Survey and rescue teams need to send small loads, such as a radio, medicine or a line, to places that they cannot walk to. The pilot flies by the picture from an onboard camera. The product is a first-person-view cargo quadcopter, sold without battery. It travels assembled in a van and flies from the team's own stand, so it needs no legs. The battery is strapped on top and the load below, both with the team's 25 mm straps.

Pilots will touch branches. That should be cheap to put right, on site, with hand tools.

We are a small drone maker with a general workshop for metal, plastics and sheet. Our suppliers cover castings, composites, pressings, mouldings, electronics and finishing.

| Need | Target or limit |
|---|---|
| Volume | 500 a year |
| Payload | 4 kg |
| Mass without battery | 3.5 kg at most |
| Battery, given | eight lithium cells, 29.6 V (33.6 V full), 10 Ah, 2.2 kg, XT90 plug for 90 A |
| Sustained thrust | 1.3 times the full weight |
| Hover with full load, a fifth of the charge left | 8 minutes |
| Plan, rotors turning | within 1.1 x 1.1 m |
| Weather | dry, -10 to 40 °C |
| Repair of a blade or an arm | 30 minutes on site |
| Camera, given | 19 mm wide, M2 screws in its sides |
| Flight controller, given | four holes on a 30.5 mm square |
| Radio links, given | 915 MHz control, 5.8 GHz video |
| Parts and assembly | 900 euros at most |

## Design

## What must be lifted

At the mass limit the craft weighs 3.5 + 2.2 + 4 = 9.7 kg, or 95 N. Each rotor hovers at 24 N and must sustain 31 N. For gusts and corrections I size one rotor for short bursts of 60 N, and that load sizes the arms.

## Rotor size decides the flight time

Ideal hover power is W^1.5 / √(2ρA). I assume that 53 % of the battery's power becomes ideal lift power, and spend 8 of the 10 Ah.

| Choice | Taken | Alternative | Why it loses |
|---|---|---|---|
| Rotors | 444 mm: 754 W ideal, 48 A, 10 min | 254 mm: 1,318 W, 84 A, 5.7 min | misses 8 min |
| Arms | 20 x 17 mm tube: I = 3,750 mm⁴, 87 mm² | flat bar 34 x 6: 610 mm⁴, 204 mm² | a sixth of the stiffness, twice the mass |
| Body | two 3 mm plates, 30 mm apart | one 6 mm plate | up to 93 MPa at the arm root, against 6 |
| Propeller | four hinged blades | one rigid moulding | a strike reaches the shaft and scraps the whole propeller |
| Plate material | phenolic laminate | carbon-fibre laminate | far stiffer, but dearer in the largest pieces |
| Arm material | carbon-fibre laminate | phenolic laminate | cheaper, but a tenth of the stiffness |

The motors stand 380 mm from the centre, so neighbours are 537 mm apart. The discs clear each other by 93 mm and the body's arm roots by 18 mm. The plan is 537 + 444 = 981 mm square.

## Arms that carry 60 N at their ends

The arm's moment at the middle of its root clamp is 60 N x 256.5 mm = 15.4 N m. The plates take it as a pull and a push of 15.4 / 0.033 = 466 N. Across a row of screw holes each plate has at least 27.6 x 3 mm left, so it bears 6 MPa at most.

The tube is worst just outside the clamp, where its sleeve ends: 60 x 239 / 375 mm³ = 38 MPa, against roughly 300 for carbon-fibre laminate. Phenolic laminate bears roughly 100, and would break at about 160 N on the motor. With its modulus of 7 GPa the motor would rise 10 mm and tilt 3.4° at 60 N. With about 0.5 kg at its end, the arm would swing near 17 Hz, which may disturb the flight control, and a craft out of control can fall on people. The tubes are therefore carbon. At ten times the stiffness the motor rises 1 mm and tilts 0.3°, and the arm swings near 17 x √10 = 54 Hz.

A 1 mm gap between the clamp halves makes them grip the tube before they meet. Bonded sleeves, 35 mm long, back the tube's wall inside both clamps. A 2.5 mm dowel at each end sets the motor upright.

## A motor that drives without gears

| Per rotor | Speed | Thrust | Torque | Current at 0.029 N m/A |
|---|---|---|---|---|
| Hover | 4,300 rpm | 23 N | 0.6 N m | 21 A |
| Rated | 5,300 rpm | 35 N | 0.9 N m | 31 A |
| Burst | 7,000 rpm | 60 N | 1.5 N m | 52 A |

Thrust and torque are estimates. The motor peaks at 1.7 N m and 60 A. Four rotors at the rated point take 4 x 0.9 x 555 rad/s = 2,000 W, about 80 A from the pack at 85 % efficiency. The plug's 90 A therefore allows the rated point on all four, but not four bursts together.

I buy the stator wound and build base and rotor round it. That lets the shaft's head keep the rotor on and centre the propeller. Thrust runs from the cap through that head, the end screw and a thick washer to the lower of two 688 bearings.

## Blades that give way

A blade pulls 900 N on its pivot at 7,000 rpm. On a post held at one end, 900 x 4.5 mm would give about 210 MPa. A second hub plate above holds the other end and brings this to about 80.

In hover the pull holds each blade within a few degrees of radial. A struck blade can swing back 85°. An O-ring holds a parked blade with about 0.1 N m. The motor starts under 0.4 N m, so that the blades swing out without hitting their stops.

## What 500 a year pays for

A body mould would be shared by 500 craft, but each blade mould serves 6,000 blades, spares included. Only the blades get moulds.

| Pieces | Material | Process and what it asks |
|---|---|---|
| Body plates, camera cheeks, motor plates, covers | phenolic laminate | routed: flat, with relieved corners for tabs |
| Arm tubes | carbon-fibre laminate | bought as tube, sawn and drilled |
| Tube sleeves | phenolic laminate | sawn |
| Clamps, mounts, saddles, heat sink | aluminium 6061-T6 | milled and anodised |
| Motor bases, rotor caps | aluminium 6061-T6 | turned, then milled |
| Bearing spacers | aluminium 6061-T6 | turned |
| Rotor rings | mild steel S235 | turned from tube; they carry magnetic flux |
| Shafts | stainless 420 | turned, hardened, ground |
| Pivot posts | stainless 303 | turned and tapped |
| Hub plates | aluminium 7075-T6 | laser-cut, fits reamed |
| Blades, two hands | PA6-GF30 | moulded: draft and a cored neck |
| Lead guide, antenna holder | PA12 | printed from powder, no tool |
| Two circuit boards | FR4 | etched and populated |

Stators, magnets, bearings, standoffs, screws, camera, radios and connectors are bought.

## Power, heat and wires

One speed controller serves all four motors and sits on a finned heat sink. The flight controller stands above it in soft grommets. At the rated torque the board loses about 22 W and should stand 45 K over the air, or 85 °C on a 40 °C day. It cuts back from 100 °C.

Three wires run inside each tube to its motor, with bullet connectors in the body. A printed guide takes the pull on the battery leads. Both antennas stand outside the plates, clear of battery and boards. The load's strap runs under the heat sink's fins. The battery's strap passes under the top plate, with 4 mm over the board screws.

## Built from the bottom plate up

1. Standoffs, lower clamps and the heat sink with its speed controller go on the bottom plate.
2. Each arm is built aside with its motor, laid on its dowel and held by two small screws in the upper clamp.
3. Motor wires, flight controller, radios, lead guide and camera follow.
4. The top plate closes the body with 36 screws.
5. Each propeller is stacked and balanced aside, then fixed by four screws reached through notches in its upper plate.

On site, a spare propeller replaces a struck one by the same four screws. For a new blade, in the workshop, four pivot screws free the upper hub plate. A new arm needs the top plate off.

## Against the brief

| Target | Verdict |
|---|---|
| 500 a year | not shown: only the blades need moulds, but 61 turned or milled pieces a craft, with those of its two spare propellers, make 30,500 a year, and the workshop's hours for them have to be worked out |
| Payload 4 kg | to be tested: 23 N a rotor in hover, 35 N rated |
| 3.5 kg | met by estimate: the budget was 2.75 kg, the pieces add up to about 3.1 |
| Given battery | to be tested: about 80 A at the rated point; the controller limits current to the plug's 90 A, in bursts too. That leaves less thrust for gusts when all four rotors pull hard: about 35 x (90 / 80)^(2/3) = 38 N each, where 120 A would give 46 N but overload the plug |
| 1.3 times the weight | to be tested: 4 x 35 / 91 N = 1.5 |
| 8 min hover | to be tested: 8 Ah / 45 A = 10.7 min |
| 1.1 m square | met: 981 mm |
| Dry, -10 to 40 °C | to be tested, the heat sink above all |
| Repair in 30 min | to be tested; the arm is the slow case |
| Camera, controller, links | met: 19 mm between the cheeks, 30.5 mm pattern, both radios aboard |
| 900 euros | not costed; phenolic laminate, routed plates and bought stators serve it, but carbon arm tubes and two spare propellers add to the sum. Parts and assembly must be priced before release |

Weak spots:
- The arms swing near 54 Hz, while rotors that hover without load, at 13 N each, turn at about 4,300 x √(13 / 23) = 3,230 rpm, or 54 Hz too. The rotors may therefore shake the arms and disturb the flight control. To swing above the 72 Hz of loaded hover, the arms need a tube more than (72 / 54)² = 1.8 times as stiff, which isn't in the model yet. Before the craft is released, a tethered flight, loaded and empty, must show that it holds steady and its arms don't shake.
- The propeller discs end 158 mm from the centre, so the heat sink gets little of their air in hover. The speed controller's temperature there, at 40 °C and with the load strapped below, must be worked out before release; if it reaches 100 °C, the sink needs a fan.
- The rotor ring works at 1.67 T, close to the 1.7 T that I allow its steel. If the first motor gives less than 0.029 N m/A on the bench, the ring needs a thicker wall.
- A replacement blade must match its set in balance, which hand tools on site can't ensure. Each craft therefore comes with a spare propeller of each hand, already balanced, and teams swap the one that fits by its four screws; the struck one gets its new blade in the workshop.
- The motors have no fuses, and the electronics are not sealed against rain.

design.py (build123d, millimetres) builds the pieces and their assembly, and ends with product, the parts list, where each made piece names the folder of its shop programs. Its other words: bodies: what moves as one, the first standing still; joins: how the copies of a body hold; joints: a tree, each at 0 in the pose drawn; holds_by: the pair that keeps a setting, or hand, or load; cables: drawn only; order: each copy with the way it comes from, and how far; show: about six seconds of the product at work; in_place: wound, tied or threaded where it sits; yearly: how many are made in a year; spec: the ratings, loads, sizes and flows of such a product; drives: what moves each axis; tools: tool points with their payload; balances: it walks, flies, swims or balances; tolerances: datums, sizes and fits that matter, by piece. Part 1 of 2:

FILE: design.py
"""Tube-arm FPV quadcopter with four-blade folding propellers. The arms lie along x and y; the nose points to -x, -y."""
from functools import cache
from math import cos, hypot, radians, sin, sqrt, tan

from build123d import *


# ---- Screw holes
M2_CLEAR, M3_CLEAR, M4_CLEAR = 2.2, 3.2, 4.3
M3_CORE = 2.5
LEAD_IN = 0.3
BUTTON = {3: (5.7, 1.65, 2), 4: (7.6, 2.2, 2.5)}  # ISO 7380: head, its height, key

# ---- Body. Plates have x toward the nose, y to the left, and z = 0 under the bottom plate
HEADING = 225
PLATE_T, PLATE_GAP = 3, 30
TOP_Z = PLATE_T + PLATE_GAP
TUBE_Z = PLATE_T + PLATE_GAP / 2
NOSE_X, NOSE_HALF, NOSE_R = 133, 36, 4
THROAT, THROAT_R = (103, 64), 18
LOBE_REACH, LOBE_HALF, LOBE_R = 140, 17, 2
WAIST_Y, WAIST_HALF, WAIST_R = 87, 47, 20
NOTCH_DEPTH, NOTCH_MOUTH, NOTCH_ROOT = 13, 18, 6
STRAP_Y, STRAP_TOP, STRAP_BOTTOM, SLOT_R = 64, (48, 12), (40, 16), 3
WINDOW_Y, WINDOW = 20, (48, 18)
OVAL_AT, OVAL, OVAL_ANGLE = (75, 51), (32, 14), -22
BAY_X, BAY_PITCH, BAY_HOLE, BAY_SLOT = 75.5, 26, 6, (22, 8)
TRIANGLE_AT, TRIANGLE_R, TRIANGLE_CORNER = 124, 9, 1.6
STANDOFF_D, END_POST = 5, (128, 14.5)
STANDOFFS = [(sx * x, sy * y) for x, y in (END_POST, (110, 51), (40, 80)) for sx in (1, -1) for sy in (1, -1)]

# ---- Camera cage, for a 19 mm micro camera with M2 side screws
CAMERA_W, CAMERA_L, CAMERA_X = 19, 14, 121
CHEEK_T, CHEEK_BACK, CHEEK_TIP, CHEEK_R = 2, 100, 152, 3
CHEEK_Y = (CAMERA_W + CHEEK_T) / 2
TAB_X, TAB_W, TAB_PLAY, TAB_RELIEF = 110, 12, 0.05, 1.7
CHEEK_PINCH = 0.08  # so much taller than the standoffs, that the plates grip the cheeks

# ---- Arms. x runs outward, z = 0 on the tube's axis
MOTOR_REACH = 380
TUBE_D, TUBE_BORE, TUBE_START, TUBE_L = 20, 17, 106, 252
SLEEVE_D, SLEEVE_BORE, SLEEVE_L = 16.8, 14, 35
BUSH_BORE, BUSH_L, BUSH_FLANGE, BUSH_GRIP = 11.5, 4, (18, 1.5), 0.4
CLAMP_L, CLAMP_R, CLAMP_GAP = 33, 3, 1
CLAMP_AT = LOBE_REACH - CLAMP_L / 2
CLAMP_PITCH, CLAMP_SCREW_Y = 11.5, 13.5
CLAMP_HOLES = [(i * CLAMP_PITCH, s * CLAMP_SCREW_Y) for i in (-1, 1, 0) for s in (1, -1)]
CLAMP_FEET = CLAMP_HOLES[:4]
KEEP_D, KEEP_CLEAR, KEEP_SINK = 2.5, 2.7, (5, 9)  # two sunk screws keep an arm clamped while the top plate is off
KEEP_HOLES = [(s * CLAMP_PITCH / 2, s * CLAMP_SCREW_Y) for s in (1, -1)]
DOWEL_D, DOWEL_L, DOWEL_SEAT, DOWEL_SLIP, DOWEL_FROM_END = 2.5, 5, 2.48, 2.6, 7
DOWEL_PROUD, DOWEL_DRILL, DOWEL_SUMP = 1.4, 2.3, 0.5  # shut in between the sleeve and the floor of its hole
DOWEL_Z = DOWEL_PROUD - DOWEL_L - TUBE_D / 2
CLAMP_DOWEL_X = TUBE_START + DOWEL_FROM_END - CLAMP_AT

# ---- Motor mount, about the motor's axis
MOUNT_D, MOUNT_H, MOUNT_BLEND, FLARE_BLEND = 60, 20, 12, 6
EAR_PITCH, EAR_R, EAR_THREAD = 46, 4.5, 8
EARS = [(sx * EAR_PITCH / 2, sy * EAR_PITCH / 2) for sx in (1, -1) for sy in (1, -1)]
SOCKET_D, SOCKET_END, SOCKET_BORE = 25, -77, 20.1
FLARE_START, FLARE_END, FLARE_CONE = -54, (-20, 24), 30
TUBE_STOP = TUBE_START + TUBE_L - MOTOR_REACH
CAVITY_D, CAVITY_WALL, CAVITY_R, WIRE_WAY = 56, -19.5, 4, 15
SADDLE_X, SADDLE_W, SADDLE_PITCH, SADDLE_PLAY, SADDLE_SINK = TUBE_STOP - DOWEL_FROM_END, 11, 26, 0.2, (6, 6)
SADDLE_BACK = 15  # 5 thick under the tube, so that it stays elastic with 2 kN in each screw
SADDLE_HOLES = [(0, s * SADDLE_PITCH / 2) for s in (1, -1)]
MOTOR_PLATE_T, WING_END, CROWN_SLOT, WING_R = 3, -41, 16, 2
COVER_T = 2
COVER_VENTS, COVER_VENT = (-8, 0, 8), (30, 4)

# ---- Outrunner 5015, 12 teeth and 14 magnets, 330 rpm/V; z = 0 at its foot
BASE_D, BASE_FOOT_D, BASE_H, BASE_BEVEL = 56, 52, 7, 2.5
FOOT_PCD, FOOT_THREAD = 30, 4  # four M4 on a 30 mm circle
VENT_RADII, VENT_SPOKE, VENT_R = (12.5, 24.5), 9, 2.2
FOOT_PILOT_D, FOOT_PILOT_H, FOOT_PLAY = 20, 2, 0.1  # centres the motor in its plate
COLUMN_D, COLUMN_TOP, COLUMN_BORE, SHOULDER_D = 19.96, 29.5, 14, 23
BEARING_D, BEARING_SEAT, BEARING_W, BEARING_LAND = 16, 15.99, 5, 10.6  # bearing 688
BEARING_Z = (4.5, COLUMN_TOP - BEARING_W)
STATOR_D, STATOR_BORE, STATOR_Z, STATOR_H = 50, 20, 10.5, 15
TEETH, TOOTH_W, YOKE_D, SHOE_T, SLOT_MOUTH, END_TURN = 12, 4.5, 26, 1.5, 2.2, 2.5
MAGNETS, MAGNET_ANGLE, AIR_GAP, GLUE = 14, 17, 0.3, 0.02
BELL_D, RING_BORE, RING_Z, RING_H = 57, 53.4, 8, 22  # the ring's wall carries the magnets' flux from pole to pole
CAP_RIM, CAP_CHAMFER, CAP_CONE, SEAT_D, SEAT_Z = 32, 1.2, 33, 31, 35
SPIGOT_D, SPIGOT_BORE = 53.47, 50.6  # pressed into the ring, H7 on h7, and bonded
BOSS_D, RELIEF_D, RELIEF_T = 10.5, 21, 0.5  # the cap bears on the upper bearing's inner ring alone
SPACER_BORE, SPACER_L = 8.1, BEARING_Z[1] - BEARING_Z[0] - BEARING_W  # matched to the column's shoulders within 0.01
MAGNET_TOP = STATOR_Z + STATOR_H
FINGER_L, MAGNET_NOTCH = 1.5, 8.1  # the spigot's fingers space the magnets and take their torque
CAP_UNDER = COLUMN_TOP
SPOKES, SPOKE_W, CAP_VENT_RADII = 6, 3, (17, 25)
SHAFT_D, SHAFT_SEAT, PILOT_D, PILOT_PLAY = 8, 7.97, 12, 0.02  # the shaft's head keeps the cap on, and is the propeller's pilot
SHAFT_SHORT, END_WASHER, END_THREAD = 0.5, (10, 1.5), 9  # the end screw draws cap, inner rings and spacer solid against that head
SHAFT_Z = BEARING_Z[0] + SHAFT_SHORT

# ---- Propeller, 444 x 180
PIVOT_R, HUB_LOBE_R, HUB_NOTCH_AT = 20, 10, 13.5
HUB_T, HUB_DISC_D, HUB_BLEND, HUB_LEAD_IN = 3, 32, 2, 0.15
PROP_PCD = 25  # four M3 round the pilot
EYE_R, EYE_T, EYE_HOLE, EYE_BEVEL, DRAFT = 9, 8, 6.1, (1.5, 1), 1.5
GATE_LAND = 0.4  # a flat behind the eye, where the gate is cut off
NECK_CORE, NECK_FLOOR = [(7.2, 2.2), (14.5, 1.6)], 0.8  # cores the neck from below, in the lee of the pivot: place and radius of its ends
FRICTION_D, FRICTION_T, EYE_PLAY = 14, 0.5, 0.2
ORING, ORING_ROOM = (6, 2), (11.2, 1.3)  # squeezed by a quarter, it presses with 45 N and holds a parked blade with 0.1 N m
POST_D, POST_HOLE, POST_TIGHT, POST_FLANGE = 5.9, 6, 0.03, (7.5, 1)  # pressed into the lower hub plate
POST_TIP_HOLE, POST_TIP_PLAY, POST_TIP_L, POST_THREAD = 4.5, 0.03, 2.5, 11  # its screw draws the upper plate down on its shoulder
BLADE_Z = SEAT_Z + HUB_T + FRICTION_T + EYE_T / 2
UPPER_HUB_Z = BLADE_Z + EYE_T / 2 + EYE_PLAY + FRICTION_T
# The sections are stacked about the eye's middle plane and rise toward the tip, so that the pull works against the lift's moment:
# at 7000 rpm neck and eye bear 37 MPa at most, notches counted; at twice that pull the neck bears 58 and the eye 73
BLADE_ROWS = [  # from the pivot; leading edge y, z; trailing edge y, z; thickness; share of the root's section
    (4, 7.4, 0, -7.4, 0, 6.4, 1),
    (10, 8.8, 0.3, -8.5, 0, 6.3, 1),
    (16, 11.6, 1.2, -10.5, -0.6, 5.5, 0.8),
    (22, 13.6, 2.3, -13, -2.3, 4.8, 0.45),
    (28, 14.3, 3, -16, -4.6, 4.1, 0.15),
    (35, 14.5, 3.3, -18, -6.3, 3.7, 0),
    (45, 14.6, 3.1, -17.7, -6.7, 3.4, 0),
    (60, 14.7, 2.9, -16.5, -6.5, 3.2, 0),
    (80, 14.8, 2.9, -14.6, -5.5, 3, 0),
    (105, 14.9, 2.8, -11.9, -4.1, 2.7, 0),
    (130, 15, 2.7, -9.1, -2.6, 2.4, 0),
    (150, 15, 2.7, -7, -1.3, 2.2, 0),
    (165, 15, 2.6, -5.7, -0.4, 2, 0),
    (175, 15, 2.5, -5, 0.1, 1.9, 0),
    (182, 13.8, 2.5, -4.8, 0.6, 1.8, 0),
    (189, 9.6, 2.5, -4.8, 1.2, 1.6, 0),
    (196, 3.6, 2.5, -5, 1.8, 1.4, 0),
    (202, -2.4, 2.6, -5.4, 2.4, 1.2, 0),
]
SPINE_ROWS = [  # runs out of the eye along the blade's back: from the pivot; middle y, z; half width, half height
    (5, 0, 1.6, 5.6, 2.3),
    (11, 0.3, 1.7, 5.8, 2.4),
    (17, 0.9, 1.9, 5.4, 2.5),
    (23, 1.6, 1.8, 4, 2.4),
    (30, 2.4, 1.2, 1.4, 0.8),
]
CHORD_POLES = (0, 0.005, 0.3, 0.7, 0.995, 1)
AEROFOIL = {1: (0, 0.6, 1.1, 0.65, 0.1, 0), -1: (0, -0.5, -0.35, -0.05, -0.1, 0)}  # back and face, in thicknesses
BLUNT_EDGE = (0, 0, 0, 0, 1.2, 0)  # keeps the trailing edge thick enough to fill
ROOT_SECTION = (0, 0.75, 0.42, 0.42, 0.75, 0)
FOLD_AHEAD, FOLD_BACK = 84, 85  # where a blade meets its neighbour's root, nylon on nylon

# ---- Rotors, arm by arm from +x: name, hand (1 anticlockwise), angle as parked, and each blade's swing as parked
ROTORS = [
    ("rear left", 1, 47.5, (-8, -3, -2, -2)),
    ("rear right", -1, 42.5, (-2, 4, 8, 1)),
    ("front right", 1, 39.5, (-2, 6, 4, 5)),
    ("front left", -1, 48.5, (1, 3, 5, 3)),
]

# ---- Electronics: the boards are square to the arms, on the 30.5 mm pattern, and stand on the heat sink
STACK_PITCH, BOARD_T, GROMMET_HOLE = 30.5, 1.6, 4
STACK_HOLES = [(sx * STACK_PITCH / 2, sy * STACK_PITCH / 2) for sx in (1, -1) for sy in (1, -1)]
SINK_W, SINK_CORNER, SINK_BASE, SINK_NOTCH, SINK_HEAD_ROOM = 74, 16, 1.5, (10, 34), 6  # in the plates' coordinates
FIN_H, FIN_GAP, FIN_PITCH, CHANNELS = 6, 3, 4, 21
SINK_FOOT, SINK_FOOT_L = (22.5, 6 * FIN_PITCH), 7
SINK_FEET = [(sx * SINK_FOOT[0], sy * SINK_FOOT[1]) for sx in (1, -1) for sy in (1, -1)]
LANE_W, LANE_H = 27, 2.5  # a 25 mm strap runs under the fins from slot to slot
SINK_VENT_X, SINK_VENT = 30, (26, 34)
SINK_TOP = PLATE_T + FIN_H + SINK_BASE
FET_X, PAD, ESC_SPACER = 33, (8, 41, 1.5), (6, 2)  # the lower MOSFETs stand 1 off the board, and press 0.5 into the pads
NUT_H, LOCKNUT_H, GROMMET_D, GROMMET_H = 2.4, 4, 6.5, 7
ESC_Z = SINK_TOP + ESC_SPACER[1]
GROMMET_Z = ESC_Z + BOARD_T + NUT_H
FC_Z = GROMMET_Z + (GROMMET_H - BOARD_T) / 2
ESC_W, ESC_R, FC_W, FC_CORNER = 88, 6, 54, 10
PHASE_PAD_X, PHASE_PITCH, PHASE_HOLE, BATTERY_HOLE = 40.5, 14, 3, 4.4
BATTERY_PADS = {"plus": (28, 38), "minus": (38.5, 35.5)}
CAPACITOR_D, CAPACITOR_H, CAPACITOR_ROWS = 10, 12.5, (27, 37.7)
CAPACITORS = [(s * x, -s * y) for s in (1, -1) for x in CAPACITOR_ROWS for y in CAPACITOR_ROWS]
ESC_SOCKET = (-35, -35)
FC_SOCKETS = {"esc": (0, -23, 270), "camera": (-23, -5, 180), "video": (-23, 5, 180), "receiver": (-6.5, 23, 90)}  # x, y, and the edge that it faces
VTX_W, VTX_H, VTX_PITCH = 28, 12, 20
VTX_HOLES = [(sx * VTX_PITCH / 2, sy * VTX_PITCH / 2) for sx in (1, -1) for sy in (1, -1)]
RECEIVER_AT, RECEIVER, TAPE_T = (-84, -23), (18, 12, 4), 1
RECEIVER_Z = PLATE_T + TAPE_T + RECEIVER[2] / 2
GUIDE_T, GUIDE_H, GUIDE_POST_D, GUIDE_PLAY = 6, 21, 8.5, 0.4
TIE_W, TIE_T, TIE_HEAD = 3.6, 1.2, (6, 4.5, 4)
BULLET_X, BULLET_Z, BULLET_PITCH, BULLET_D, BULLET_L = 65, -3, 6.5, 5.5, 22  # in the arm's coordinates
LEAD_D, LEAD_Y, PHASE_D = 5.5, 4, 3.4
SIGNAL_D, SIGNAL_PITCH, SIGNAL_ARCH, SOCKET_H = 0.8, 1, 5, 3  # JST SH
COAX_D = 1.2
PLUG_AT, PLUG_LEAN, PLUG_TURN, PLUG, PLUG_PITCH = (-181, 0, 33), 15, 90, (10, 21, 28), 11  # XT90
PLUG_SHEATH, PLUG_STEP = 8, 0.5

STEM_D, STEM_GLUE, STEM_WALL = 4, 0.2, 1.4
DIPOLE_AT, DIPOLE_SPAN, DIPOLE_D, DIPOLE_FEED, DIPOLE_STEM, BOOM_L = (-155, RECEIVER_AT[1], PLATE_T + 3.5), 80, 3, (6, 12, 5), 33, 18
VIDEO_AT, VIDEO_HEAD, VIDEO_STEM = (8, -99, PLATE_T + 4), (11, 17), 24
HOLDER_Y, HOLDER, HOLDER_PITCH, HOLDER_PILOT = -81, (20, 10, 8), 13, 1.7

UP = (Align.CENTER, Align.CENTER, Align.MIN)
DOWN = (Align.CENTER, Align.CENTER, Align.MAX)


def polar(radius, angle):
    return radius * cos(radians(angle)), radius * sin(radians(angle))


def corners_near(sketch, *points):
    return [min(sketch.vertices(), key=lambda v: hypot(v.X - x, v.Y - y)) for x, y in points]


def four_ways(x, y):
    return [(x, y), (-x, y), (-x, -y), (x, -y)]


def turned(profile):
    """A solid of revolution about z, from its (radius, z) corners."""
    with BuildPart() as part:
        with BuildSketch(Plane.XZ):
            Polygon(*profile, align=None)
        revolve(axis=Axis.Z)
    return part.part


def vents(radii, spokes, spoke_w, first):
    """The windows between straight spokes."""
    with BuildSketch() as windows:
        Circle(radii[1])
        Circle(radii[0], mode=Mode.SUBTRACT)
        with PolarLocations(sum(radii) / 2, spokes, first):
            Rectangle(radii[1], spoke_w, mode=Mode.SUBTRACT)
        fillet(windows.vertices(), VENT_R)
    return windows.sketch


# ---------------------------------------------------------------- Body
def plate_blank(clamp_holes):
    """What both plates share: the outline, the screw holes, and the slots for the cheeks' tabs."""
    lobe = ((LOBE_REACH + LOBE_HALF) / sqrt(2), (LOBE_REACH - LOBE_HALF) / sqrt(2))
    quarter = [((NOSE_X, NOSE_HALF), NOSE_R), (THROAT, THROAT_R), (lobe, LOBE_R), (lobe[::-1], LOBE_R), ((WAIST_HALF, WAIST_Y), WAIST_R)]
    half = [p for p, _ in quarter] + [(-x, y) for (x, y), _ in reversed(quarter)]
    with BuildSketch() as blank:
        Polygon(*half, *[(-x, -y) for x, y in half], align=None)
        for corner, radius in quarter:
            fillet(corners_near(blank, *four_ways(*corner)), radius)
        with Locations(*STANDOFFS):
            Circle(M3_CLEAR / 2, mode=Mode.SUBTRACT)
        with PolarLocations(CLAMP_AT, 4, 45), Locations(*clamp_holes):
            Circle(M3_CLEAR / 2, mode=Mode.SUBTRACT)
        with Locations((TAB_X, CHEEK_Y), (TAB_X, -CHEEK_Y)):
            Rectangle(TAB_W + TAB_PLAY, CHEEK_T + TAB_PLAY, mode=Mode.SUBTRACT)
            with GridLocations(TAB_W + TAB_PLAY - TAB_RELIEF, 0, 2, 1):  # reliefs for the tabs' corners
                SlotCenterToCenter(CHEEK_T + TAB_PLAY, TAB_RELIEF, rotation=90, mode=Mode.SUBTRACT)
    return blank.sketch


def make_top_plate():
    with BuildPart() as plate:
        extrude(plate_blank(CLAMP_HOLES), PLATE_T)
        with BuildSketch() as triangles:
            with PolarLocations(TRIANGLE_AT, 4, 45):
                RegularPolygon(TRIANGLE_R, 3, rotation=180)
            fillet(triangles.vertices(), TRIANGLE_CORNER)
        with BuildSketch() as notches:
            with PolarLocations(NOSE_X, 2):
                Polygon((0, -NOTCH_MOUTH / 2), (0, NOTCH_MOUTH / 2), (-NOTCH_DEPTH, NOTCH_ROOT / 2), (-NOTCH_DEPTH, -NOTCH_ROOT / 2), align=None)
            fillet(corners_near(notches, *four_ways(NOSE_X - NOTCH_DEPTH, NOTCH_ROOT / 2)), SLOT_R)
        with BuildSketch():
            with GridLocations(0, 2 * STRAP_Y, 1, 2):
                RectangleRounded(*STRAP_TOP, SLOT_R)
            with GridLocations(0, 2 * WINDOW_Y, 1, 2):
                RectangleRounded(*WINDOW, SLOT_R)
            for x, y in four_ways(*OVAL_AT):
                with Locations((x, y)):
                    SlotOverall(*OVAL, rotation=OVAL_ANGLE if x * y > 0 else -OVAL_ANGLE)
            with GridLocations(2 * BAY_X, 0, 2, 1):
                SlotOverall(*BAY_SLOT, rotation=90)
                with GridLocations(BAY_PITCH, BAY_PITCH, 2, 2):
                    Circle(BAY_HOLE / 2)
        extrude(amount=PLATE_T, mode=Mode.SUBTRACT)
    return plate.part


def make_bottom_plate():
    with BuildPart() as plate:
        extrude(plate_blank(CLAMP_FEET), PLATE_T)
        with BuildSketch():
            with GridLocations(0, 2 * STRAP_Y, 1, 2):
                RectangleRounded(*STRAP_BOTTOM, SLOT_R)
            with Locations(*SINK_FEET):  # heat sink
                Circle(M3_CLEAR / 2)
            with GridLocations(2 * SINK_VENT_X, 0, 2, 1):  # air for its fins
                RectangleRounded(*SINK_VENT, SLOT_R)
            with PolarLocations(STACK_PITCH / sqrt(2), 2, 90):  # a key reaches the two stack screws that aren't over a vent
                Circle(SINK_HEAD_ROOM / 2)
            with Locations((VIDEO_AT[0], HOLDER_Y)), GridLocations(HOLDER_PITCH, 0, 2, 1):  # antenna holder
                Circle((M2_CLEAR + 0.2) / 2)
            with Locations((BAY_X, 0)), Locations(*VTX_HOLES):  # video transmitter
                Circle(M2_CLEAR / 2)
        extrude(amount=PLATE_T, mode=Mode.SUBTRACT)
    return plate.part


def make_camera_cheek():
    """Lies flat: x toward the nose, y upward from mid-height."""
    edge = (PLATE_GAP + CHEEK_PINCH) / 2
    with BuildPart() as cheek:
        with BuildSketch() as side:
            Polygon((CHEEK_BACK, -edge), (NOSE_X, -edge), (CHEEK_TIP, 0), (NOSE_X, edge), (CHEEK_BACK, edge), align=None)
            fillet(corners_near(side, (CHEEK_TIP, 0)), CHEEK_R)
            with Locations((TAB_X, 0)):
                Rectangle(TAB_W, PLATE_GAP + 2 * PLATE_T)
                with GridLocations(TAB_W + TAB_RELIEF / 2, 2 * edge, 2, 2):  # reliefs at the tabs' roots
                    Circle(TAB_RELIEF / 2, mode=Mode.SUBTRACT)
            with Locations((CAMERA_X, 0)):
                Circle(M2_CLEAR / 2, mode=Mode.SUBTRACT)
        extrude(amount=CHEEK_T)
    return cheek.part


def make_lead_guide():
    """Slides over the two tail standoffs, keeps the battery leads off the plates' edges and carries the receiver's antenna on a boom"""
    boom, height = STEM_D + STEM_GLUE + 2 * STEM_WALL, DIPOLE_AT[2] - PLATE_T
    with BuildPart() as guide:
        Box(GUIDE_T, 2 * END_POST[1], GUIDE_H, align=UP)
        with Locations((0, -END_POST[1])):
            Box(GUIDE_T, -DIPOLE_AT[1] - END_POST[1], 2 * height, align=(Align.CENTER, Align.MAX, Align.MIN))
        with Locations((GUIDE_T / 2, DIPOLE_AT[1])):
            Box(GUIDE_T / 2 + BOOM_L, boom, 2 * height, align=(Align.MAX, Align.CENTER, Align.MIN))
        with GridLocations(0, 2 * END_POST[1], 1, 2):
            Cylinder(GUIDE_POST_D / 2, PLATE_GAP - GUIDE_PLAY, align=UP)
            Cylinder((STANDOFF_D + GUIDE_PLAY) / 2, PLATE_GAP, align=UP, mode=Mode.SUBTRACT)
        with BuildSketch(Plane.YZ):
            with Locations((0, PLATE_GAP / 2)), GridLocations(2 * LEAD_Y, 0, 2, 1):
                Circle((LEAD_D + GUIDE_PLAY) / 2)
            with Locations((DIPOLE_AT[1], height)):
                Circle((STEM_D + STEM_GLUE) / 2)
        extrude(amount=BOOM_L, both=True, mode=Mode.SUBTRACT)
    return guide.part


def make_antenna_holder():
    """Screwed on the bottom plate, it holds the video antenna's stem"""
    with BuildPart() as holder:
        with BuildSketch():
            RectangleRounded(*HOLDER[:2], SLOT_R)
            with GridLocations(HOLDER_PITCH, 0, 2, 1):
                Circle(HOLDER_PILOT / 2, mode=Mode.SUBTRACT)
        extrude(amount=HOLDER[2])
        with Locations((0, 0, VIDEO_AT[2] - PLATE_T)):
            Cylinder((STEM_D + STEM_GLUE) / 2, HOLDER[1], rotation=(90, 0, 0), mode=Mode.SUBTRACT)
    return holder.part


def sink_plan():
    """Covers the four rows of MOSFETs; two notches clear the capacitors' leads."""
    with BuildSketch() as plan:
        Rectangle(SINK_W, SINK_W, rotation=45)
        chamfer(plan.vertices(), SINK_CORNER)
        with PolarLocations(SINK_NOTCH[1], 2, 90):
            RectangleRounded(SINK_W, SINK_NOTCH[0], 4, align=(Align.MIN, Align.CENTER), mode=Mode.SUBTRACT)
    return plan.sketch


def make_heat_sink():
    """Carries both boards. Its fins run from nose to tail, stand on the bottom plate over two vents, and bridge the strap's lane"""
    with BuildPart() as sink:
        extrude(sink_plan(), FIN_H + SINK_BASE)
        with BuildSketch():
            for y in (FIN_PITCH * (i - CHANNELS // 2) for i in range(CHANNELS)):
                with Locations((0, y)):  # two channels stop short, and leave the feet
                    SlotOverall(2 * SINK_FOOT[0] - SINK_FOOT_L if abs(y) == SINK_FOOT[1] else 2 * SINK_W, FIN_GAP)
            with PolarLocations(STACK_PITCH / sqrt(2), 4):
                Circle(SINK_HEAD_ROOM / 2)
        extrude(amount=FIN_H, mode=Mode.SUBTRACT)
        Box(LANE_W, 2 * SINK_W, LANE_H, align=UP, mode=Mode.SUBTRACT)
        with PolarLocations(STACK_PITCH / sqrt(2), 4):
            Cylinder(M3_CLEAR / 2, FIN_H + SINK_BASE, align=UP, mode=Mode.SUBTRACT)
        with Locations(*SINK_FEET):  # tapped M3 through
            Cylinder(3 / 2, FIN_H + SINK_BASE, align=UP, mode=Mode.SUBTRACT)
    return sink.part


# ---------------------------------------------------------------- Arms
def clamp_half(side, hole, keep_hole):
    """Above (1) or below (-1) the tube's axis."""
    with BuildPart() as half:
        with BuildSketch(Plane.XY.offset(side * CLAMP_GAP / 2)):
            RectangleRounded(CLAMP_L, 2 * LOBE_HALF, CLAMP_R)
            with Locations(*CLAMP_HOLES):
                Circle(hole / 2, mode=Mode.SUBTRACT)
            with Locations(*KEEP_HOLES):
                Circle(keep_hole / 2, mode=Mode.SUBTRACT)
        extrude(amount=side * (PLATE_GAP - CLAMP_GAP) / 2)
        Cylinder(TUBE_D / 2, CLAMP_L, rotation=(0, 90, 0), mode=Mode.SUBTRACT)
    return half.part


def dowel_hole():
    """Blind, and reamed as deep as the dowel goes; z = 0 on the tube's axis."""
    return turned([(0, 0), (0, DOWEL_Z - DOWEL_SUMP), (DOWEL_DRILL / 2, DOWEL_Z - DOWEL_SUMP), (DOWEL_DRILL / 2, DOWEL_Z), (DOWEL_SEAT / 2, DOWEL_Z), (DOWEL_SEAT / 2, 0)])


def make_upper_clamp():
    with BuildPart() as clamp:
        add(clamp_half(1, M3_CLEAR, KEEP_CLEAR))
        with Locations(*[(x, y, PLATE_GAP / 2) for x, y in KEEP_HOLES]):
            Cylinder(KEEP_SINK[0] / 2, KEEP_SINK[1], align=DOWN, mode=Mode.SUBTRACT)
    return clamp.part


def make_lower_clamp():
    with BuildPart() as clamp:
        add(clamp_half(-1, 3, KEEP_D))  # tapped M3 and M2.5 through
        add(Pos(CLAMP_DOWEL_X, 0) * dowel_hole(), mode=Mode.SUBTRACT)
    return clamp.part


TUBE_HOLES = (DOWEL_FROM_END, TUBE_L - DOWEL_FROM_END)


def make_arm_tube():
    with BuildPart() as tube:
        with BuildSketch(Plane.YZ):
            Circle(TUBE_D / 2)
            Circle(TUBE_BORE / 2, mode=Mode.SUBTRACT)
        extrude(amount=TUBE_L)
        chamfer(tube.edges().filter_by(GeomType.CIRCLE).group_by(SortBy.RADIUS)[0], LEAD_IN)
        with Locations(*[(x, 0, 0) for x in TUBE_HOLES]):  # for the dowels
            Cylinder(DOWEL_SLIP / 2, TUBE_D, align=DOWN, mode=Mode.SUBTRACT)
    return tube.part


def make_tube_sleeve():
    """Bonded in flush with the tube's end, any way round"""
    with BuildPart() as sleeve:
        with BuildSketch(Plane.YZ):
            Circle(SLEEVE_D / 2)
            Circle(SLEEVE_BORE / 2, mode=Mode.SUBTRACT)
        extrude(amount=SLEEVE_L)
    return sleeve.part


def mount_plan(flared=True):
    """The mount from above: a disc with four ears, and the flare toward the socket."""
    with BuildSketch() as plan:
        Circle(MOUNT_D / 2)
        with Locations(*EARS):
            Circle(EAR_R)
        if flared:
            Polygon((FLARE_START, SOCKET_D / 2), (FLARE_START, -SOCKET_D / 2), (FLARE_END[0], -FLARE_END[1]), FLARE_END, align=None)
            fillet(corners_near(plan, *[(x - EAR_R, y) for x, y in EARS if x < 0]), FLARE_BLEND)
        fillet([v for v in plan.vertices() if abs(hypot(v.X, v.Y) - MOUNT_D / 2) < 0.01 and abs(v.Y) > 1], MOUNT_BLEND)
    return plan.sketch


def cavity_plan():
    with BuildSketch() as plan:
        Circle(CAVITY_D / 2)
        split(bisect_by=Plane.YZ.offset(CAVITY_WALL))
        fillet([v for v in plan.vertices() if v.X < 0], CAVITY_R)
    return plan.sketch


def saddle_plan(play=0):
    with BuildSketch() as plan:
        SlotCenterToCenter(SADDLE_PITCH, SADDLE_W + 2 * play, rotation=90)
    return plan.sketch


def make_motor_mount():
    with BuildPart() as mount:
        extrude(mount_plan(), MOUNT_H / 2, both=True)
        with BuildSketch():  # a cone blends the flare into the socket
            Polygon((FLARE_START, 0), (MOUNT_D, 0), (MOUNT_D, SOCKET_D / 2 + (MOUNT_D - FLARE_START) * tan(radians(FLARE_CONE))), (FLARE_START, SOCKET_D / 2), align=None)
        revolve(axis=Axis.X, mode=Mode.INTERSECT)
        with BuildSketch(Plane.YZ.offset(SOCKET_END)):
            Circle(SOCKET_D / 2)
        extrude(amount=-SOCKET_END)
        extrude(cavity_plan(), MOUNT_H, both=True, mode=Mode.SUBTRACT)
        with BuildSketch():  # the tube's seat, and the wires' way through its shoulder
            Polygon((SOCKET_END, 0), (0, 0), (0, WIRE_WAY / 2), (TUBE_STOP, WIRE_WAY / 2), (TUBE_STOP, SOCKET_BORE / 2),
                    (SOCKET_END + 0.5, SOCKET_BORE / 2), (SOCKET_END, SOCKET_BORE / 2 + 0.5), align=None)
        revolve(axis=Axis.X, mode=Mode.SUBTRACT)
        extrude(Pos(SADDLE_X, 0, CLAMP_GAP / 2) * saddle_plan(SADDLE_PLAY), -MOUNT_H, mode=Mode.SUBTRACT)
        with Locations((SADDLE_X, 0)), Locations(*SADDLE_HOLES):
            Cylinder(3 / 2, MOUNT_H, align=UP, mode=Mode.SUBTRACT)
        with Locations(*EARS):
            Cylinder(M3_CORE / 2, MOUNT_H, mode=Mode.SUBTRACT)
            with Locations((0, 0, (MOUNT_H - EAR_THREAD) / 2), (0, 0, (EAR_THREAD - MOUNT_H) / 2)):
                Cylinder(3 / 2, EAR_THREAD, mode=Mode.SUBTRACT)
    return mount.part


def make_saddle():
    """Drawn up against the tube from below"""
    with BuildPart() as saddle:
        extrude(Pos(0, 0, -SADDLE_BACK) * saddle_plan(), SADDLE_BACK - CLAMP_GAP / 2)
        Cylinder(TUBE_D / 2, 2 * SADDLE_W, rotation=(0, 90, 0), mode=Mode.SUBTRACT)
        add(dowel_hole(), mode=Mode.SUBTRACT)
        with Locations(*[(x, y, -SADDLE_BACK) for x, y in SADDLE_HOLES]):
            Cylinder(M3_CLEAR / 2, SADDLE_BACK, align=UP, mode=Mode.SUBTRACT)
            Cylinder(SADDLE_SINK[0] / 2, SADDLE_SINK[1], align=UP, mode=Mode.SUBTRACT)
    return saddle.part


def make_motor_plate():
    with BuildPart() as plate:
        with BuildSketch() as plan:
            add(mount_plan())
            split(bisect_by=Plane.YZ.offset(WING_END))
            with Locations((CAVITY_WALL, 0)):  # two wings lie beside the socket's crown
                Rectangle(MOUNT_D, CROWN_SLOT, align=(Align.MAX, Align.CENTER), mode=Mode.SUBTRACT)
            fillet(plan.vertices().group_by(Axis.X)[0], WING_R)
            add(vents(VENT_RADII, 4, VENT_SPOKE, 45), mode=Mode.SUBTRACT)
            Circle(FOOT_PILOT_D / 2, mode=Mode.SUBTRACT)
            with PolarLocations(FOOT_PCD / 2, 4, 45):
                Circle(M4_CLEAR / 2, mode=Mode.SUBTRACT)
            with Locations(*EARS):
                Circle(M3_CLEAR / 2, mode=Mode.SUBTRACT)
        extrude(amount=MOTOR_PLATE_T)
    return plate.part


def make_mount_cover():
    with BuildPart() as cover:
        with BuildSketch():
            add(mount_plan(flared=False))
            with Locations((CAVITY_WALL + 0.5, 0)):  # clear of the saddle and the socket
                RectangleRounded(MOUNT_D, SADDLE_PITCH + SADDLE_W + 1, SADDLE_W / 2 + 0.5, align=(Align.MAX, Align.CENTER), mode=Mode.SUBTRACT)
            with Locations(*[(x, 0) for x in COVER_VENTS]):
                SlotOverall(*COVER_VENT, rotation=90, mode=Mode.SUBTRACT)
            with Locations(*EARS):
                Circle(M3_CLEAR / 2, mode=Mode.SUBTRACT)
        extrude(amount=COVER_T)
    return cover.part


# ---------------------------------------------------------------- Motor
FOOT_R = (FOOT_PILOT_D - FOOT_PLAY) / 2
BASE_PILOT = [(FOOT_R - LEAD_IN, -FOOT_PILOT_H), (FOOT_R, LEAD_IN - FOOT_PILOT_H), (FOOT_R, 0)]
BASE_OUTSIDE = [(BASE_FOOT_D / 2, 0), (BASE_D / 2, BASE_BEVEL), (BASE_D / 2, BASE_H), (SHOULDER_D / 2, BASE_H), (SHOULDER_D / 2, STATOR_Z),
                (COLUMN_D / 2, STATOR_Z), (COLUMN_D / 2, COLUMN_TOP - LEAD_IN), (COLUMN_D / 2 - LEAD_IN, COLUMN_TOP)]
BASE_INSIDE = [(BEARING_SEAT / 2 + LEAD_IN, COLUMN_TOP), (BEARING_SEAT / 2, COLUMN_TOP - LEAD_IN), (BEARING_SEAT / 2, BEARING_Z[1]), (COLUMN_BORE / 2, BEARING_Z[1]),
               (COLUMN_BORE / 2, BEARING_Z[0] + BEARING_W), (BEARING_SEAT / 2, BEARING_Z[0] + BEARING_W),
               (BEARING_SEAT / 2, LEAD_IN - FOOT_PILOT_H), (BEARING_SEAT / 2 + LEAD_IN, -FOOT_PILOT_H)]
RING_INSIDE = [(RING_BORE / 2 + LEAD_IN, RING_H), (RING_BORE / 2, RING_H - LEAD_IN), (RING_BORE / 2, 0)]
CAP_LIP = MAGNET_TOP - FINGER_L
CAP_OUTSIDE = [(SPIGOT_D / 2 - LEAD_IN, CAP_LIP), (SPIGOT_D / 2, CAP_LIP + 2 * LEAD_IN), (SPIGOT_D / 2, RING_Z + RING_H),
               (BELL_D / 2, RING_Z + RING_H), (BELL_D / 2, CAP_RIM - CAP_CHAMFER), (BELL_D / 2 - CAP_CHAMFER, CAP_RIM), (SEAT_D / 2, CAP_CONE),
               (SEAT_D / 2, SEAT_Z - LEAD_IN), (SEAT_D / 2 - LEAD_IN, SEAT_Z)]
CAP_INSIDE = [(SHAFT_SEAT / 2 + LEAD_IN, SEAT_Z), (SHAFT_SEAT / 2, SEAT_Z - LEAD_IN), (SHAFT_SEAT / 2, CAP_UNDER), (SPIGOT_BORE / 2, CAP_UNDER), (SPIGOT_BORE / 2, CAP_LIP)]
SHAFT_TOP, PILOT_R = SEAT_Z + HUB_T, (PILOT_D - PILOT_PLAY) / 2
SHAFT_OUTSIDE = [(SHAFT_D / 2 - LEAD_IN, SHAFT_Z), (SHAFT_D / 2, SHAFT_Z + LEAD_IN), (SHAFT_D / 2, SEAT_Z),
                 (PILOT_R, SEAT_Z), (PILOT_R, SHAFT_TOP - LEAD_IN), (PILOT_R - LEAD_IN, SHAFT_TOP)]
END_DRILL, END_DRILL_DEPTH = 3.3, END_THREAD + 2.5


def make_motor_base():
    with BuildPart() as base:
        add(turned(BASE_PILOT + BASE_OUTSIDE + BASE_INSIDE))
        extrude(vents(VENT_RADII, 4, VENT_SPOKE, 45), BASE_H, mode=Mode.SUBTRACT)
        with PolarLocations(FOOT_PCD / 2, 4, 45):
            Cylinder(FOOT_THREAD / 2, BASE_H, align=UP, mode=Mode.SUBTRACT)
    return base.part


def make_rotor_ring():
    return turned([(BELL_D / 2, 0), (BELL_D / 2, RING_H), *RING_INSIDE])


def make_rotor_cap():
    with BuildPart() as cap:
        add(turned(CAP_OUTSIDE + CAP_INSIDE))
        add(Pos(0, 0, CAP_UNDER) * make_ring(BOSS_D, RELIEF_D, RELIEF_T), mode=Mode.SUBTRACT)
        extrude(vents(CAP_VENT_RADII, SPOKES, SPOKE_W, 0), SEAT_Z, mode=Mode.SUBTRACT)
        with PolarLocations(SPIGOT_BORE / 2, MAGNETS):
            Box(SPIGOT_D - SPIGOT_BORE + 1, MAGNET_NOTCH, MAGNET_TOP, align=UP, mode=Mode.SUBTRACT)
        with PolarLocations(PROP_PCD / 2, 4, 45):
            Cylinder(3 / 2, SEAT_Z, align=UP, mode=Mode.SUBTRACT)
    return cap.part


def make_motor_shaft():
    """Tapped M4 for the screw that keeps the bell on, which goes in with thread lock"""
    point = END_DRILL / 2 / tan(radians(59))
    return turned([*SHAFT_OUTSIDE, (0, SHAFT_TOP), (0, SHAFT_Z + END_DRILL_DEPTH + point), (END_DRILL / 2, SHAFT_Z + END_DRILL_DEPTH),
                   (END_DRILL / 2, SHAFT_Z + END_THREAD), (4 / 2, SHAFT_Z + END_THREAD), (4 / 2, SHAFT_Z)])


def make_bearing_spacer():
    """Stands between the inner rings, so that the thrust goes through metal to the lower bearing"""
    return make_ring(SPACER_BORE, BOSS_D, SPACER_L)


@cache
def make_stator_core():
    with BuildPart() as core:
        with BuildSketch():
            Circle(STATOR_D / 2)
            Circle(STATOR_D / 2 - SHOE_T, mode=Mode.SUBTRACT)
            with PolarLocations(STATOR_D / 2, TEETH, 180 / TEETH):
                Rectangle(4 * SHOE_T, SLOT_MOUTH, mode=Mode.SUBTRACT)
            with PolarLocations(0, TEETH):
                Rectangle((STATOR_D - SHOE_T) / 2, TOOTH_W, align=(Align.MIN, Align.CENTER))
            Circle(YOKE_D / 2)
            Circle(STATOR_BORE / 2, mode=Mode.SUBTRACT)
        extrude(amount=STATOR_H)
        chamfer(core.edges().filter_by(GeomType.CIRCLE).group_by(SortBy.RADIUS)[0], LEAD_IN)
    return core.part


def make_stator_winding():
    """A coil round each tooth, and the ring of links under them."""
    inner, outer, spread = YOKE_D / 2 + 1, STATOR_D / 2 - SHOE_T - 1, tan(radians(180 / TEETH - 1.5))
    with BuildPart() as winding:
        with BuildSketch(Plane.XY.offset(-END_TURN)):
            with PolarLocations(0, TEETH):
                Polygon((inner, -inner * spread), (outer, -outer * spread), (outer, outer * spread), (inner, inner * spread), align=None)
        extrude(amount=STATOR_H + 2 * END_TURN)
        with BuildSketch(Plane.XY.offset(-END_TURN)):
            Circle(inner + 3)
            Circle(inner + 1, mode=Mode.SUBTRACT)
        extrude(amount=END_TURN / 2)
        add(make_stator_core(), mode=Mode.SUBTRACT)
    return winding.part


def make_magnet():
    with BuildPart() as magnet:
        with BuildSketch(Plane.XZ):
            with Locations((STATOR_D / 2 + AIR_GAP, 0)):
                Rectangle((RING_BORE - STATOR_D) / 2 - AIR_GAP - GLUE, STATOR_H, align=(Align.MIN, Align.MIN))
        revolve(axis=Axis.Z, revolution_arc=MAGNET_ANGLE)
    return magnet.part


# ---------------------------------------------------------------- Propeller
def hub_plan():
    """Four lobes, with round notches that let a driver through to the propeller screws."""
    notch_r = hypot(PIVOT_R - HUB_NOTCH_AT / sqrt(2), HUB_NOTCH_AT / sqrt(2)) - HUB_LOBE_R
    pivot, notch = Vector(PIVOT_R, 0), Vector(polar(HUB_NOTCH_AT, 45))
    x, y, _ = pivot + (notch - pivot) * (HUB_LOBE_R / (HUB_LOBE_R + notch_r))
    with BuildLine() as quarter:
        ThreePointArc((x, -y), (PIVOT_R + HUB_LOBE_R, 0), (x, y))
        ThreePointArc((x, y), polar(HUB_NOTCH_AT - notch_r, 45), (y, x))
    with BuildSketch() as plan:
        with BuildLine():
            add([edge.rotate(Axis.Z, 90 * i) for i in range(4) for edge in quarter.edges()])
        make_face()
        with PolarLocations(PIVOT_R, 4):
            Circle(POST_TIP_HOLE / 2, mode=Mode.SUBTRACT)
    return plan.sketch


def hole_rims(plate, *diameters):
    """On the underside, from where posts and pilot go in."""
    return [edge for edge in plate.edges().filter_by(GeomType.CIRCLE).group_by(Axis.Z)[0] if edge.is_closed and round(2 * edge.radius, 2) in diameters]


def make_upper_hub_plate():
    with BuildPart() as plate:
        extrude(hub_plan(), HUB_T, dir=(0, 0, 1))
        chamfer(hole_rims(plate, POST_TIP_HOLE), HUB_LEAD_IN)
    return plate.part


def make_lower_hub_plate():
    with BuildPart() as plate:
        with BuildSketch() as plan:
            Circle(HUB_DISC_D / 2)
            with PolarLocations(PIVOT_R, 4):
                Circle(EYE_R)
            fillet([v for v in plan.vertices() if hypot(v.X, v.Y) < HUB_DISC_D / 2 + 0.01], HUB_BLEND)
            Circle(PILOT_D / 2, mode=Mode.SUBTRACT)
            with PolarLocations(PIVOT_R, 4):
                Circle(POST_HOLE / 2, mode=Mode.SUBTRACT)
            with PolarLocations(PROP_PCD / 2, 4, 45):
                Circle(M3_CLEAR / 2, mode=Mode.SUBTRACT)
        extrude(amount=HUB_T)
        chamfer(hole_rims(plate, POST_HOLE, PILOT_D), HUB_LEAD_IN)
    return plate.part


POST_SHOULDER, POST_SEAT_R, POST_TIP_R = UPPER_HUB_Z - SEAT_Z, (POST_HOLE + POST_TIGHT) / 2, (POST_TIP_HOLE - POST_TIP_PLAY) / 2
POST_TOP = POST_SHOULDER + POST_TIP_L
POST_OUTSIDE = [(POST_FLANGE[0] / 2, -POST_FLANGE[1]), (POST_FLANGE[0] / 2, 0), (POST_SEAT_R, 0), (POST_SEAT_R, HUB_T - LEAD_IN), (POST_D / 2, HUB_T),
                (POST_D / 2, POST_SHOULDER), (POST_TIP_R, POST_SHOULDER), (POST_TIP_R, POST_TOP - LEAD_IN), (POST_TIP_R - LEAD_IN, POST_TOP)]


def make_pivot_post():
    """A blade's pivot, which also spaces the two hub plates; z = 0 under the lower one"""
    return turned([*POST_OUTSIDE, (3 / 2, POST_TOP), (3 / 2, POST_TOP - POST_THREAD), (M3_CORE / 2, POST_TOP - POST_THREAD), (M3_CORE / 2, -POST_FLANGE[1])])


def blade_curve(row, side, hand):
    """The back (side 1) or the face (-1) of one section, from the leading to the trailing edge."""
    x, lead_y, lead_z, trail_y, trail_z, thick, root = row
    heights = [root * side * thick * r + (1 - root) * (thick * a + side * b) for r, a, b in zip(ROOT_SECTION, AEROFOIL[side], BLUNT_EDGE)]
    return Edge.make_bezier(*[Vector(x, hand * (lead_y + s * (trail_y - lead_y)), lead_z + s * (trail_z - lead_z) + h) for s, h in zip(CHORD_POLES, heights)])


def blade_root(hand):
    """The eye, drafted both ways from the parting and bevelled into the neck, and its spine."""
    slope, top = tan(radians(DRAFT)), EYE_T / 2
    rim = [(EYE_R - (top - EYE_BEVEL[1]) * slope, top - EYE_BEVEL[1]), (EYE_R - EYE_BEVEL[0], top), (EYE_HOLE / 2, top)]
    with BuildPart() as eye:
        add(turned([*[(r, -z) for r, z in reversed(rim)], (EYE_R, 0), *rim]))
        with BuildSketch(Plane.XZ), Locations((GATE_LAND - EYE_R, 0)):
            Polygon((0, 0), (top * slope, top), (-1, top), (-1, -top), (top * slope, -top), align=None)
        extrude(amount=EYE_R, both=True, mode=Mode.SUBTRACT)
    with BuildPart() as spine:
        for x, y, z, wide, high in SPINE_ROWS:
            with BuildSketch(Plane.YZ.offset(x)), Locations((hand * y, z)):
                Ellipse(wide, high)
        loft()
    return eye.part, spine.part


def o_ring_room():
    """A recess in the eye's upper face."""
    return Pos(0, 0, EYE_T / 2 - ORING_ROOM[1]) * make_ring(EYE_HOLE, ORING_ROOM[0], ORING_ROOM[1])

def neck_core():
    with BuildPart() as core:
        with BuildSketch(Plane.XY.offset(NECK_FLOOR)):
            (x0, r0), (x1, r1) = NECK_CORE
            lean = (r0 - r1) / (x1 - x0)
            near, far = ((x + r * lean, r * sqrt(1 - lean**2)) for x, r in NECK_CORE)
            with BuildLine():
                ThreePointArc(near, (x0 - r0, 0), (near[0], -near[1]))
                ThreePointArc(far, (x1 + r1, 0), (far[0], -far[1]))
                Line(near, far)
                Line((near[0], -near[1]), (far[0], -far[1]))
            make_face()
        extrude(amount=EYE_T, dir=(0, 0, -1), taper=-DRAFT)
        fillet(core.edges().group_by(Axis.Z)[-1], 1)
    return core.part


def blade(hand):
    with BuildPart() as part:
        add(Solid.make_loft([Wire([blade_curve(row, side, hand) for side in (1, -1)]) for row in BLADE_ROWS]))
        for feature in blade_root(hand):
            add(feature)
        add([o_ring_room(), neck_core()], mode=Mode.SUBTRACT)
    return part.part


def make_blade_ccw():
    return blade(1)


def make_blade_cw():
    return blade(-1)


# ---------------------------------------------------------------- Boards
def make_speed_controller():
    with BuildPart() as board:
        with BuildSketch():
            RectangleRounded(ESC_W, ESC_W, ESC_R)
            with Locations(*STACK_HOLES):
                Circle(M3_CLEAR / 2, mode=Mode.SUBTRACT)
            with PolarLocations(PHASE_PAD_X, 4), GridLocations(0, PHASE_PITCH, 1, 3):
                Circle(PHASE_HOLE / 2, mode=Mode.SUBTRACT)
            with Locations(*BATTERY_PADS.values()):
                Circle(BATTERY_HOLE / 2, mode=Mode.SUBTRACT)
        extrude(amount=BOARD_T)
    return board.part


def make_flight_controller():
    with BuildPart() as board:
        with BuildSketch() as plan:
            Rectangle(FC_W, FC_W)
            chamfer(plan.vertices(), FC_CORNER)
            with Locations(*STACK_HOLES):
                Circle(GROMMET_HOLE / 2, mode=Mode.SUBTRACT)
        extrude(amount=BOARD_T)
    return board.part


# ---------------------------------------------------------------- Bought parts
def make_ring(bore, outside, height, edge=0):
    """A washer, a spacer, a bearing's ring or a standoff."""
    with BuildPart() as ring:
        Cylinder(outside / 2, height, align=UP)
        Cylinder(bore / 2, height, align=UP, mode=Mode.SUBTRACT)
        if edge:
            chamfer(ring.edges().filter_by(GeomType.CIRCLE), edge)
    return ring.part


def make_screw(d, length, head, height, key, domed=True):
    with BuildPart() as screw:
        with BuildSketch(Plane.XZ):
            with BuildLine():
                rim, crown = (head / 2, 0.15 * height if domed else height - 0.2), (0.65 * key if domed else head / 2 - 0.2, height)
                Polyline(crown, (0, height), (0, -length), (d / 2, -length), (d / 2, 0), (head / 2, 0), rim)
                RadiusArc(crown, rim, 0.6 * head)
            make_face()
        revolve(axis=Axis.Z)
        with BuildSketch(Plane.XY.offset(height)):
            RegularPolygon(key / 2, 6, major_radius=False)
        extrude(amount=-0.6 * height, mode=Mode.SUBTRACT)
    return screw.part


def make_button_screw(d, length):
    return make_screw(d, length, *BUTTON[d])


def make_nut(height):
    """M3; what stands over the hexagon is the collar with the nylon ring."""
    with BuildPart() as nut:
        with BuildSketch():
            RegularPolygon(5.5 / 2, 6, major_radius=False)
        extrude(amount=NUT_H)
        Cylinder(5.2 / 2, height, align=UP)
        Cylinder(3 / 2, height, align=UP, mode=Mode.SUBTRACT)
    return nut.part


def make_dowel():
    with BuildPart() as dowel:
        Cylinder(DOWEL_D / 2, DOWEL_L, align=UP)
        chamfer(dowel.edges().filter_by(GeomType.CIRCLE), 0.2)
    return dowel.part


def make_o_ring():
    with BuildPart() as ring:
        Torus(sum(ORING) / 2, ORING[1] / 2)
    return ring.part


def make_grommet():
    lip, outer, neck = (GROMMET_H - BOARD_T) / 2, GROMMET_D / 2, GROMMET_HOLE / 2
    return turned([(1.55, 0), (outer, 0), (outer, lip), (neck, lip), (neck, lip + BOARD_T), (outer, lip + BOARD_T), (outer, GROMMET_H), (1.55, GROMMET_H)])


def make_wire_bush():
    """Keeps the motor wires off the tube's mouth; z = 0 on the tube's end."""
    neck, flange, thick = (SLEEVE_BORE + BUSH_GRIP) / 2, BUSH_FLANGE[0] / 2, BUSH_FLANGE[1]
    return turned([(BUSH_BORE / 2, -thick), (flange, -thick), (flange, 0), (neck, 0), (neck, BUSH_L - 2 * LEAD_IN), (neck - 2 * LEAD_IN, BUSH_L), (BUSH_BORE / 2, BUSH_L)])


def make_bullet_connector():
    """Plug and socket, mated, in their heat-shrink sleeves; drawn as one piece"""
    return turned([(0, 0), (PHASE_D / 2, 0), (BULLET_D / 2, 2), (BULLET_D / 2, BULLET_L - 2), (PHASE_D / 2, BULLET_L), (0, BULLET_L)])


def make_cable_tie():
    """Drawn tight round both battery leads; it bears on the guide when the plug is pulled."""
    with BuildPart() as tie:
        with BuildSketch(Plane.YZ):
            SlotCenterToCenter(2 * LEAD_Y, LEAD_D + 2 * TIE_T)
            SlotCenterToCenter(2 * LEAD_Y, LEAD_D, mode=Mode.SUBTRACT)
        extrude(amount=TIE_W)
        with Locations((TIE_W / 2, 0, LEAD_D / 2 + TIE_T / 2)):
            Box(*TIE_HEAD, align=UP)
    return tie.part


def make_capacitor():
    with BuildPart() as can:
        Cylinder(CAPACITOR_D / 2, CAPACITOR_H, align=UP)
        fillet(can.edges().filter_by(GeomType.CIRCLE), 0.6)
    return can.part


def make_camera():
    """Looks along +x; the origin lies between its side screws."""
    with BuildPart() as camera:
        Box(CAMERA_L, CAMERA_W, CAMERA_W)
        fillet(camera.edges().filter_by(Axis.X), 2)
        with Locations(Plane.YZ):
            Cylinder(6, 15, align=UP)
        with Locations(Plane.YZ.offset(15)):
            Cylinder(7, 8, align=UP)
        with Locations((0, CAMERA_W / 2 - 2), (0, 2 - CAMERA_W / 2)):
            Cylinder(2 / 2, 4, rotation=(90, 0, 0), mode=Mode.SUBTRACT)
    return camera.part


def make_video_transmitter():
    with BuildPart() as case:
        with BuildSketch():
            RectangleRounded(VTX_W, VTX_W, 3)
        extrude(amount=VTX_H)
        with Locations((0, 0, VTX_H)), GridLocations(0, 4, 1, 6):  # cooling fins
            Box(VTX_W, 2, 4, align=DOWN, mode=Mode.SUBTRACT)
        with Locations(*VTX_HOLES):
            Cylinder(2 / 2, 5, align=UP, mode=Mode.SUBTRACT)
    return case.part


def make_slab(length, width, height):
    with BuildPart() as slab:
        with BuildSketch():
            RectangleRounded(length, width, 1)
        extrude(amount=height)
    return slab.part


def make_receiver_antenna():
    """A loaded dipole along y, with its feed at the origin and its stem along +x."""
    with BuildPart() as antenna:
        Cylinder(DIPOLE_D / 2, DIPOLE_SPAN, rotation=(90, 0, 0))
        fillet(antenna.edges().filter_by(GeomType.CIRCLE), 1)
        Box(*DIPOLE_FEED)
        with Locations(Plane.YZ):
            Cylinder(STEM_D / 2, DIPOLE_STEM, align=UP)
    return antenna.part


def make_video_antenna():
    """Its head stands on z = 0, and its stem points to -z."""
    with BuildPart() as antenna:
        Cylinder(VIDEO_HEAD[0] / 2, VIDEO_HEAD[1], align=UP)
        fillet(antenna.edges().filter_by(GeomType.CIRCLE), 2)
        Cylinder(STEM_D / 2, VIDEO_STEM, align=DOWN)
    return antenna.part


def make_battery_plug():
    """XT90, male: the leads enter its sheath at z = 0, and two bevelled corners key the shroud."""
    deep, wide, long = PLUG
    with BuildPart() as plug:
        with BuildSketch(Plane.XY.offset(PLUG_SHEATH)) as plan:
            Rectangle(deep, wide)
            chamfer(plan.vertices().group_by(Axis.Y)[-1], 3)
            fillet(plan.vertices(), 1)
        extrude(amount=long - PLUG_SHEATH)
        with BuildSketch():
            offset(plan.sketch_local, -PLUG_STEP)
        extrude(amount=PLUG_SHEATH)
        with BuildSketch(Plane.XY.offset(long)):
            offset(plan.sketch_local, -0.9)
            with GridLocations(0, PLUG_PITCH, 1, 2):
                Circle(4.5 / 2, mode=Mode.SUBTRACT)
        extrude(amount=-11, mode=Mode.SUBTRACT)
    return plug.part


# ---------------------------------------------------------------- Places
FLIP = Rot(180, 0, 0)
FRAME = Pos(0, 0, BUTTON[3][1])  # it rests on the heads of the screws under the bottom plate
BODY = FRAME * Rot(0, 0, HEADING)
ARMS = [FRAME * Pos(0, 0, TUBE_Z) * Rot(0, 0, 90 * k) for k in range(4)]
CLAMPS = [arm * Pos(CLAMP_AT, 0, 0) for arm in ARMS]
MOUNTS = [arm * Pos(MOTOR_REACH, 0, 0) for arm in ARMS]
SADDLES = [mount * Pos(SADDLE_X, 0, 0) for mount in MOUNTS]
MOTORS = [mount * Pos(0, 0, MOUNT_H / 2 + MOTOR_PLATE_T) for mount in MOUNTS]
BELLS = [motor * Rot(0, 0, ROTORS[k][2] - 90 * k) for k, motor in enumerate(MOTORS)]
PIVOTS = [bell * Rot(0, 0, 90 * i) * Pos(PIVOT_R, 0, 0) for bell in BELLS for i in range(4)]
BLADES = [pivot * Pos(0, 0, BLADE_Z) * Rot(0, 0, ROTORS[n // 4][3][n % 4]) for n, pivot in enumerate(PIVOTS)]
PLUG_PLACE = BODY * Pos(*PLUG_AT) * Rot(0, -PLUG_LEAN, 0) * Rot(0, 0, PLUG_TURN)

if __name__ == "__main__":
    m3x8, m4x8, m2x6 = make_button_screw(3, 8), make_button_screw(4, 8), make_screw(2, 6, 4, 1.6, 1.5)
    m3x25, m3x16 = make_button_screw(3, 25), make_screw(3, 16, 5.5, 3, 2.5, domed=False)
    m3x10, m3x20, keep_screw = make_button_screw(3, 10), make_button_screw(3, 20), make_screw(KEEP_D, 12, 4.5, 2.5, 2, domed=False)
    m2x5, nut, locknut = make_screw(2, 5, 3.8, 2, 1.5, domed=False), make_nut(NUT_H), make_nut(LOCKNUT_H)
    cheek, standoff = make_camera_cheek(), make_ring(3, STANDOFF_D, PLATE_GAP)
    lower_clamp, upper_clamp, tube, sleeve = make_lower_clamp(), make_upper_clamp(), make_arm_tube(), make_tube_sleeve()
    mount, saddle, motor_plate, cover = make_motor_mount(), make_saddle(), make_motor_plate(), make_mount_cover()
    dowel, holder_screw = make_dowel(), make_screw(2.2, 9.5, 4, 1.6, 1.5)
    base, core, winding, magnet = make_motor_base(), make_stator_core(), make_stator_winding(), make_magnet()
    ring, cap, shaft = make_rotor_ring(), make_rotor_cap(), make_motor_shaft()
    outer_ring, inner_ring = make_ring(BEARING_LAND + 0.1, BEARING_D, BEARING_W, 0.2), make_ring(SHAFT_D, BEARING_LAND, BEARING_W, 0.2)
    spacer, end_washer = make_bearing_spacer(), make_ring(M4_CLEAR, *END_WASHER)
    lower_hub, upper_hub, ccw, cw = make_lower_hub_plate(), make_upper_hub_plate(), make_blade_ccw(), make_blade_cw()
    post, friction, o_ring = make_pivot_post(), make_ring(EYE_HOLE, FRICTION_D, FRICTION_T), make_o_ring()
    grommet, capacitor, pad, board_spacer = make_grommet(), make_capacitor(), make_slab(*PAD), make_ring(M3_CLEAR, *ESC_SPACER)
    bush, bullet = make_wire_bush(), make_bullet_connector()
    assembly = Compound(children=[
        BODY * make_bottom_plate(),  # Bottom plate-1
        BODY * Pos(0, 0, TOP_Z) * make_top_plate(),  # Top plate-1
        *[BODY * Pos(x, y, PLATE_T) * standoff for x, y in STANDOFFS],  # Standoff
        *[BODY * Pos(x, y, 0) * FLIP * m3x8 for x, y in STANDOFFS],  # Bottom screw
        *[BODY * Pos(x, y, TOP_Z + PLATE_T) * m3x8 for x, y in STANDOFFS],  # Top screw
        *[BODY * Pos(0, s * CHEEK_Y + CHEEK_T / 2, TUBE_Z) * Rot(90, 0, 0) * cheek for s in (1, -1)],  # Camera cheek
        *[at * lower_clamp for at in CLAMPS],  # Lower clamp
        *[at * upper_clamp for at in CLAMPS],  # Upper clamp
        *[at * Pos(CLAMP_DOWEL_X, 0, DOWEL_Z) * dowel for at in CLAMPS],  # Clamp dowel
        *[at * Pos(x, y, PLATE_GAP / 2 - KEEP_SINK[1]) * keep_screw for at in CLAMPS for x, y in KEEP_HOLES],  # Keep screw
        *[at * Pos(x, y, -TUBE_Z) * FLIP * m3x8 for at in CLAMPS for x, y in CLAMP_FEET],  # Clamp foot screw
        *[at * Pos(x, y, TUBE_Z) * m3x25 for at in CLAMPS for x, y in CLAMP_HOLES],  # Clamp screw
        *[at * Pos(TUBE_START, 0, 0) * tube for at in ARMS],  # Arm tube
        *[at * Pos(TUBE_START + x, 0, 0) * sleeve for at in ARMS for x in (0, TUBE_L - SLEEVE_L)],  # Tube sleeve
        *[at * Pos(TUBE_START, 0, 0) * Rot(0, 90, 0) * bush for at in ARMS],  # Wire bush
        *[at * Pos(BULLET_X, side * BULLET_PITCH, BULLET_Z) * Rot(0, 90, 0) * bullet for at in ARMS for side in (1, 0, -1)],  # Bullet connector
        *[at * mount for at in MOUNTS],  # Motor mount
        *[at * saddle for at in SADDLES],  # Saddle
        *[at * Pos(0, 0, DOWEL_Z) * dowel for at in SADDLES],  # Saddle dowel
        *[at * Pos(x, y, SADDLE_SINK[1] - SADDLE_BACK) * FLIP * m3x16 for at in SADDLES for x, y in SADDLE_HOLES],  # Saddle screw
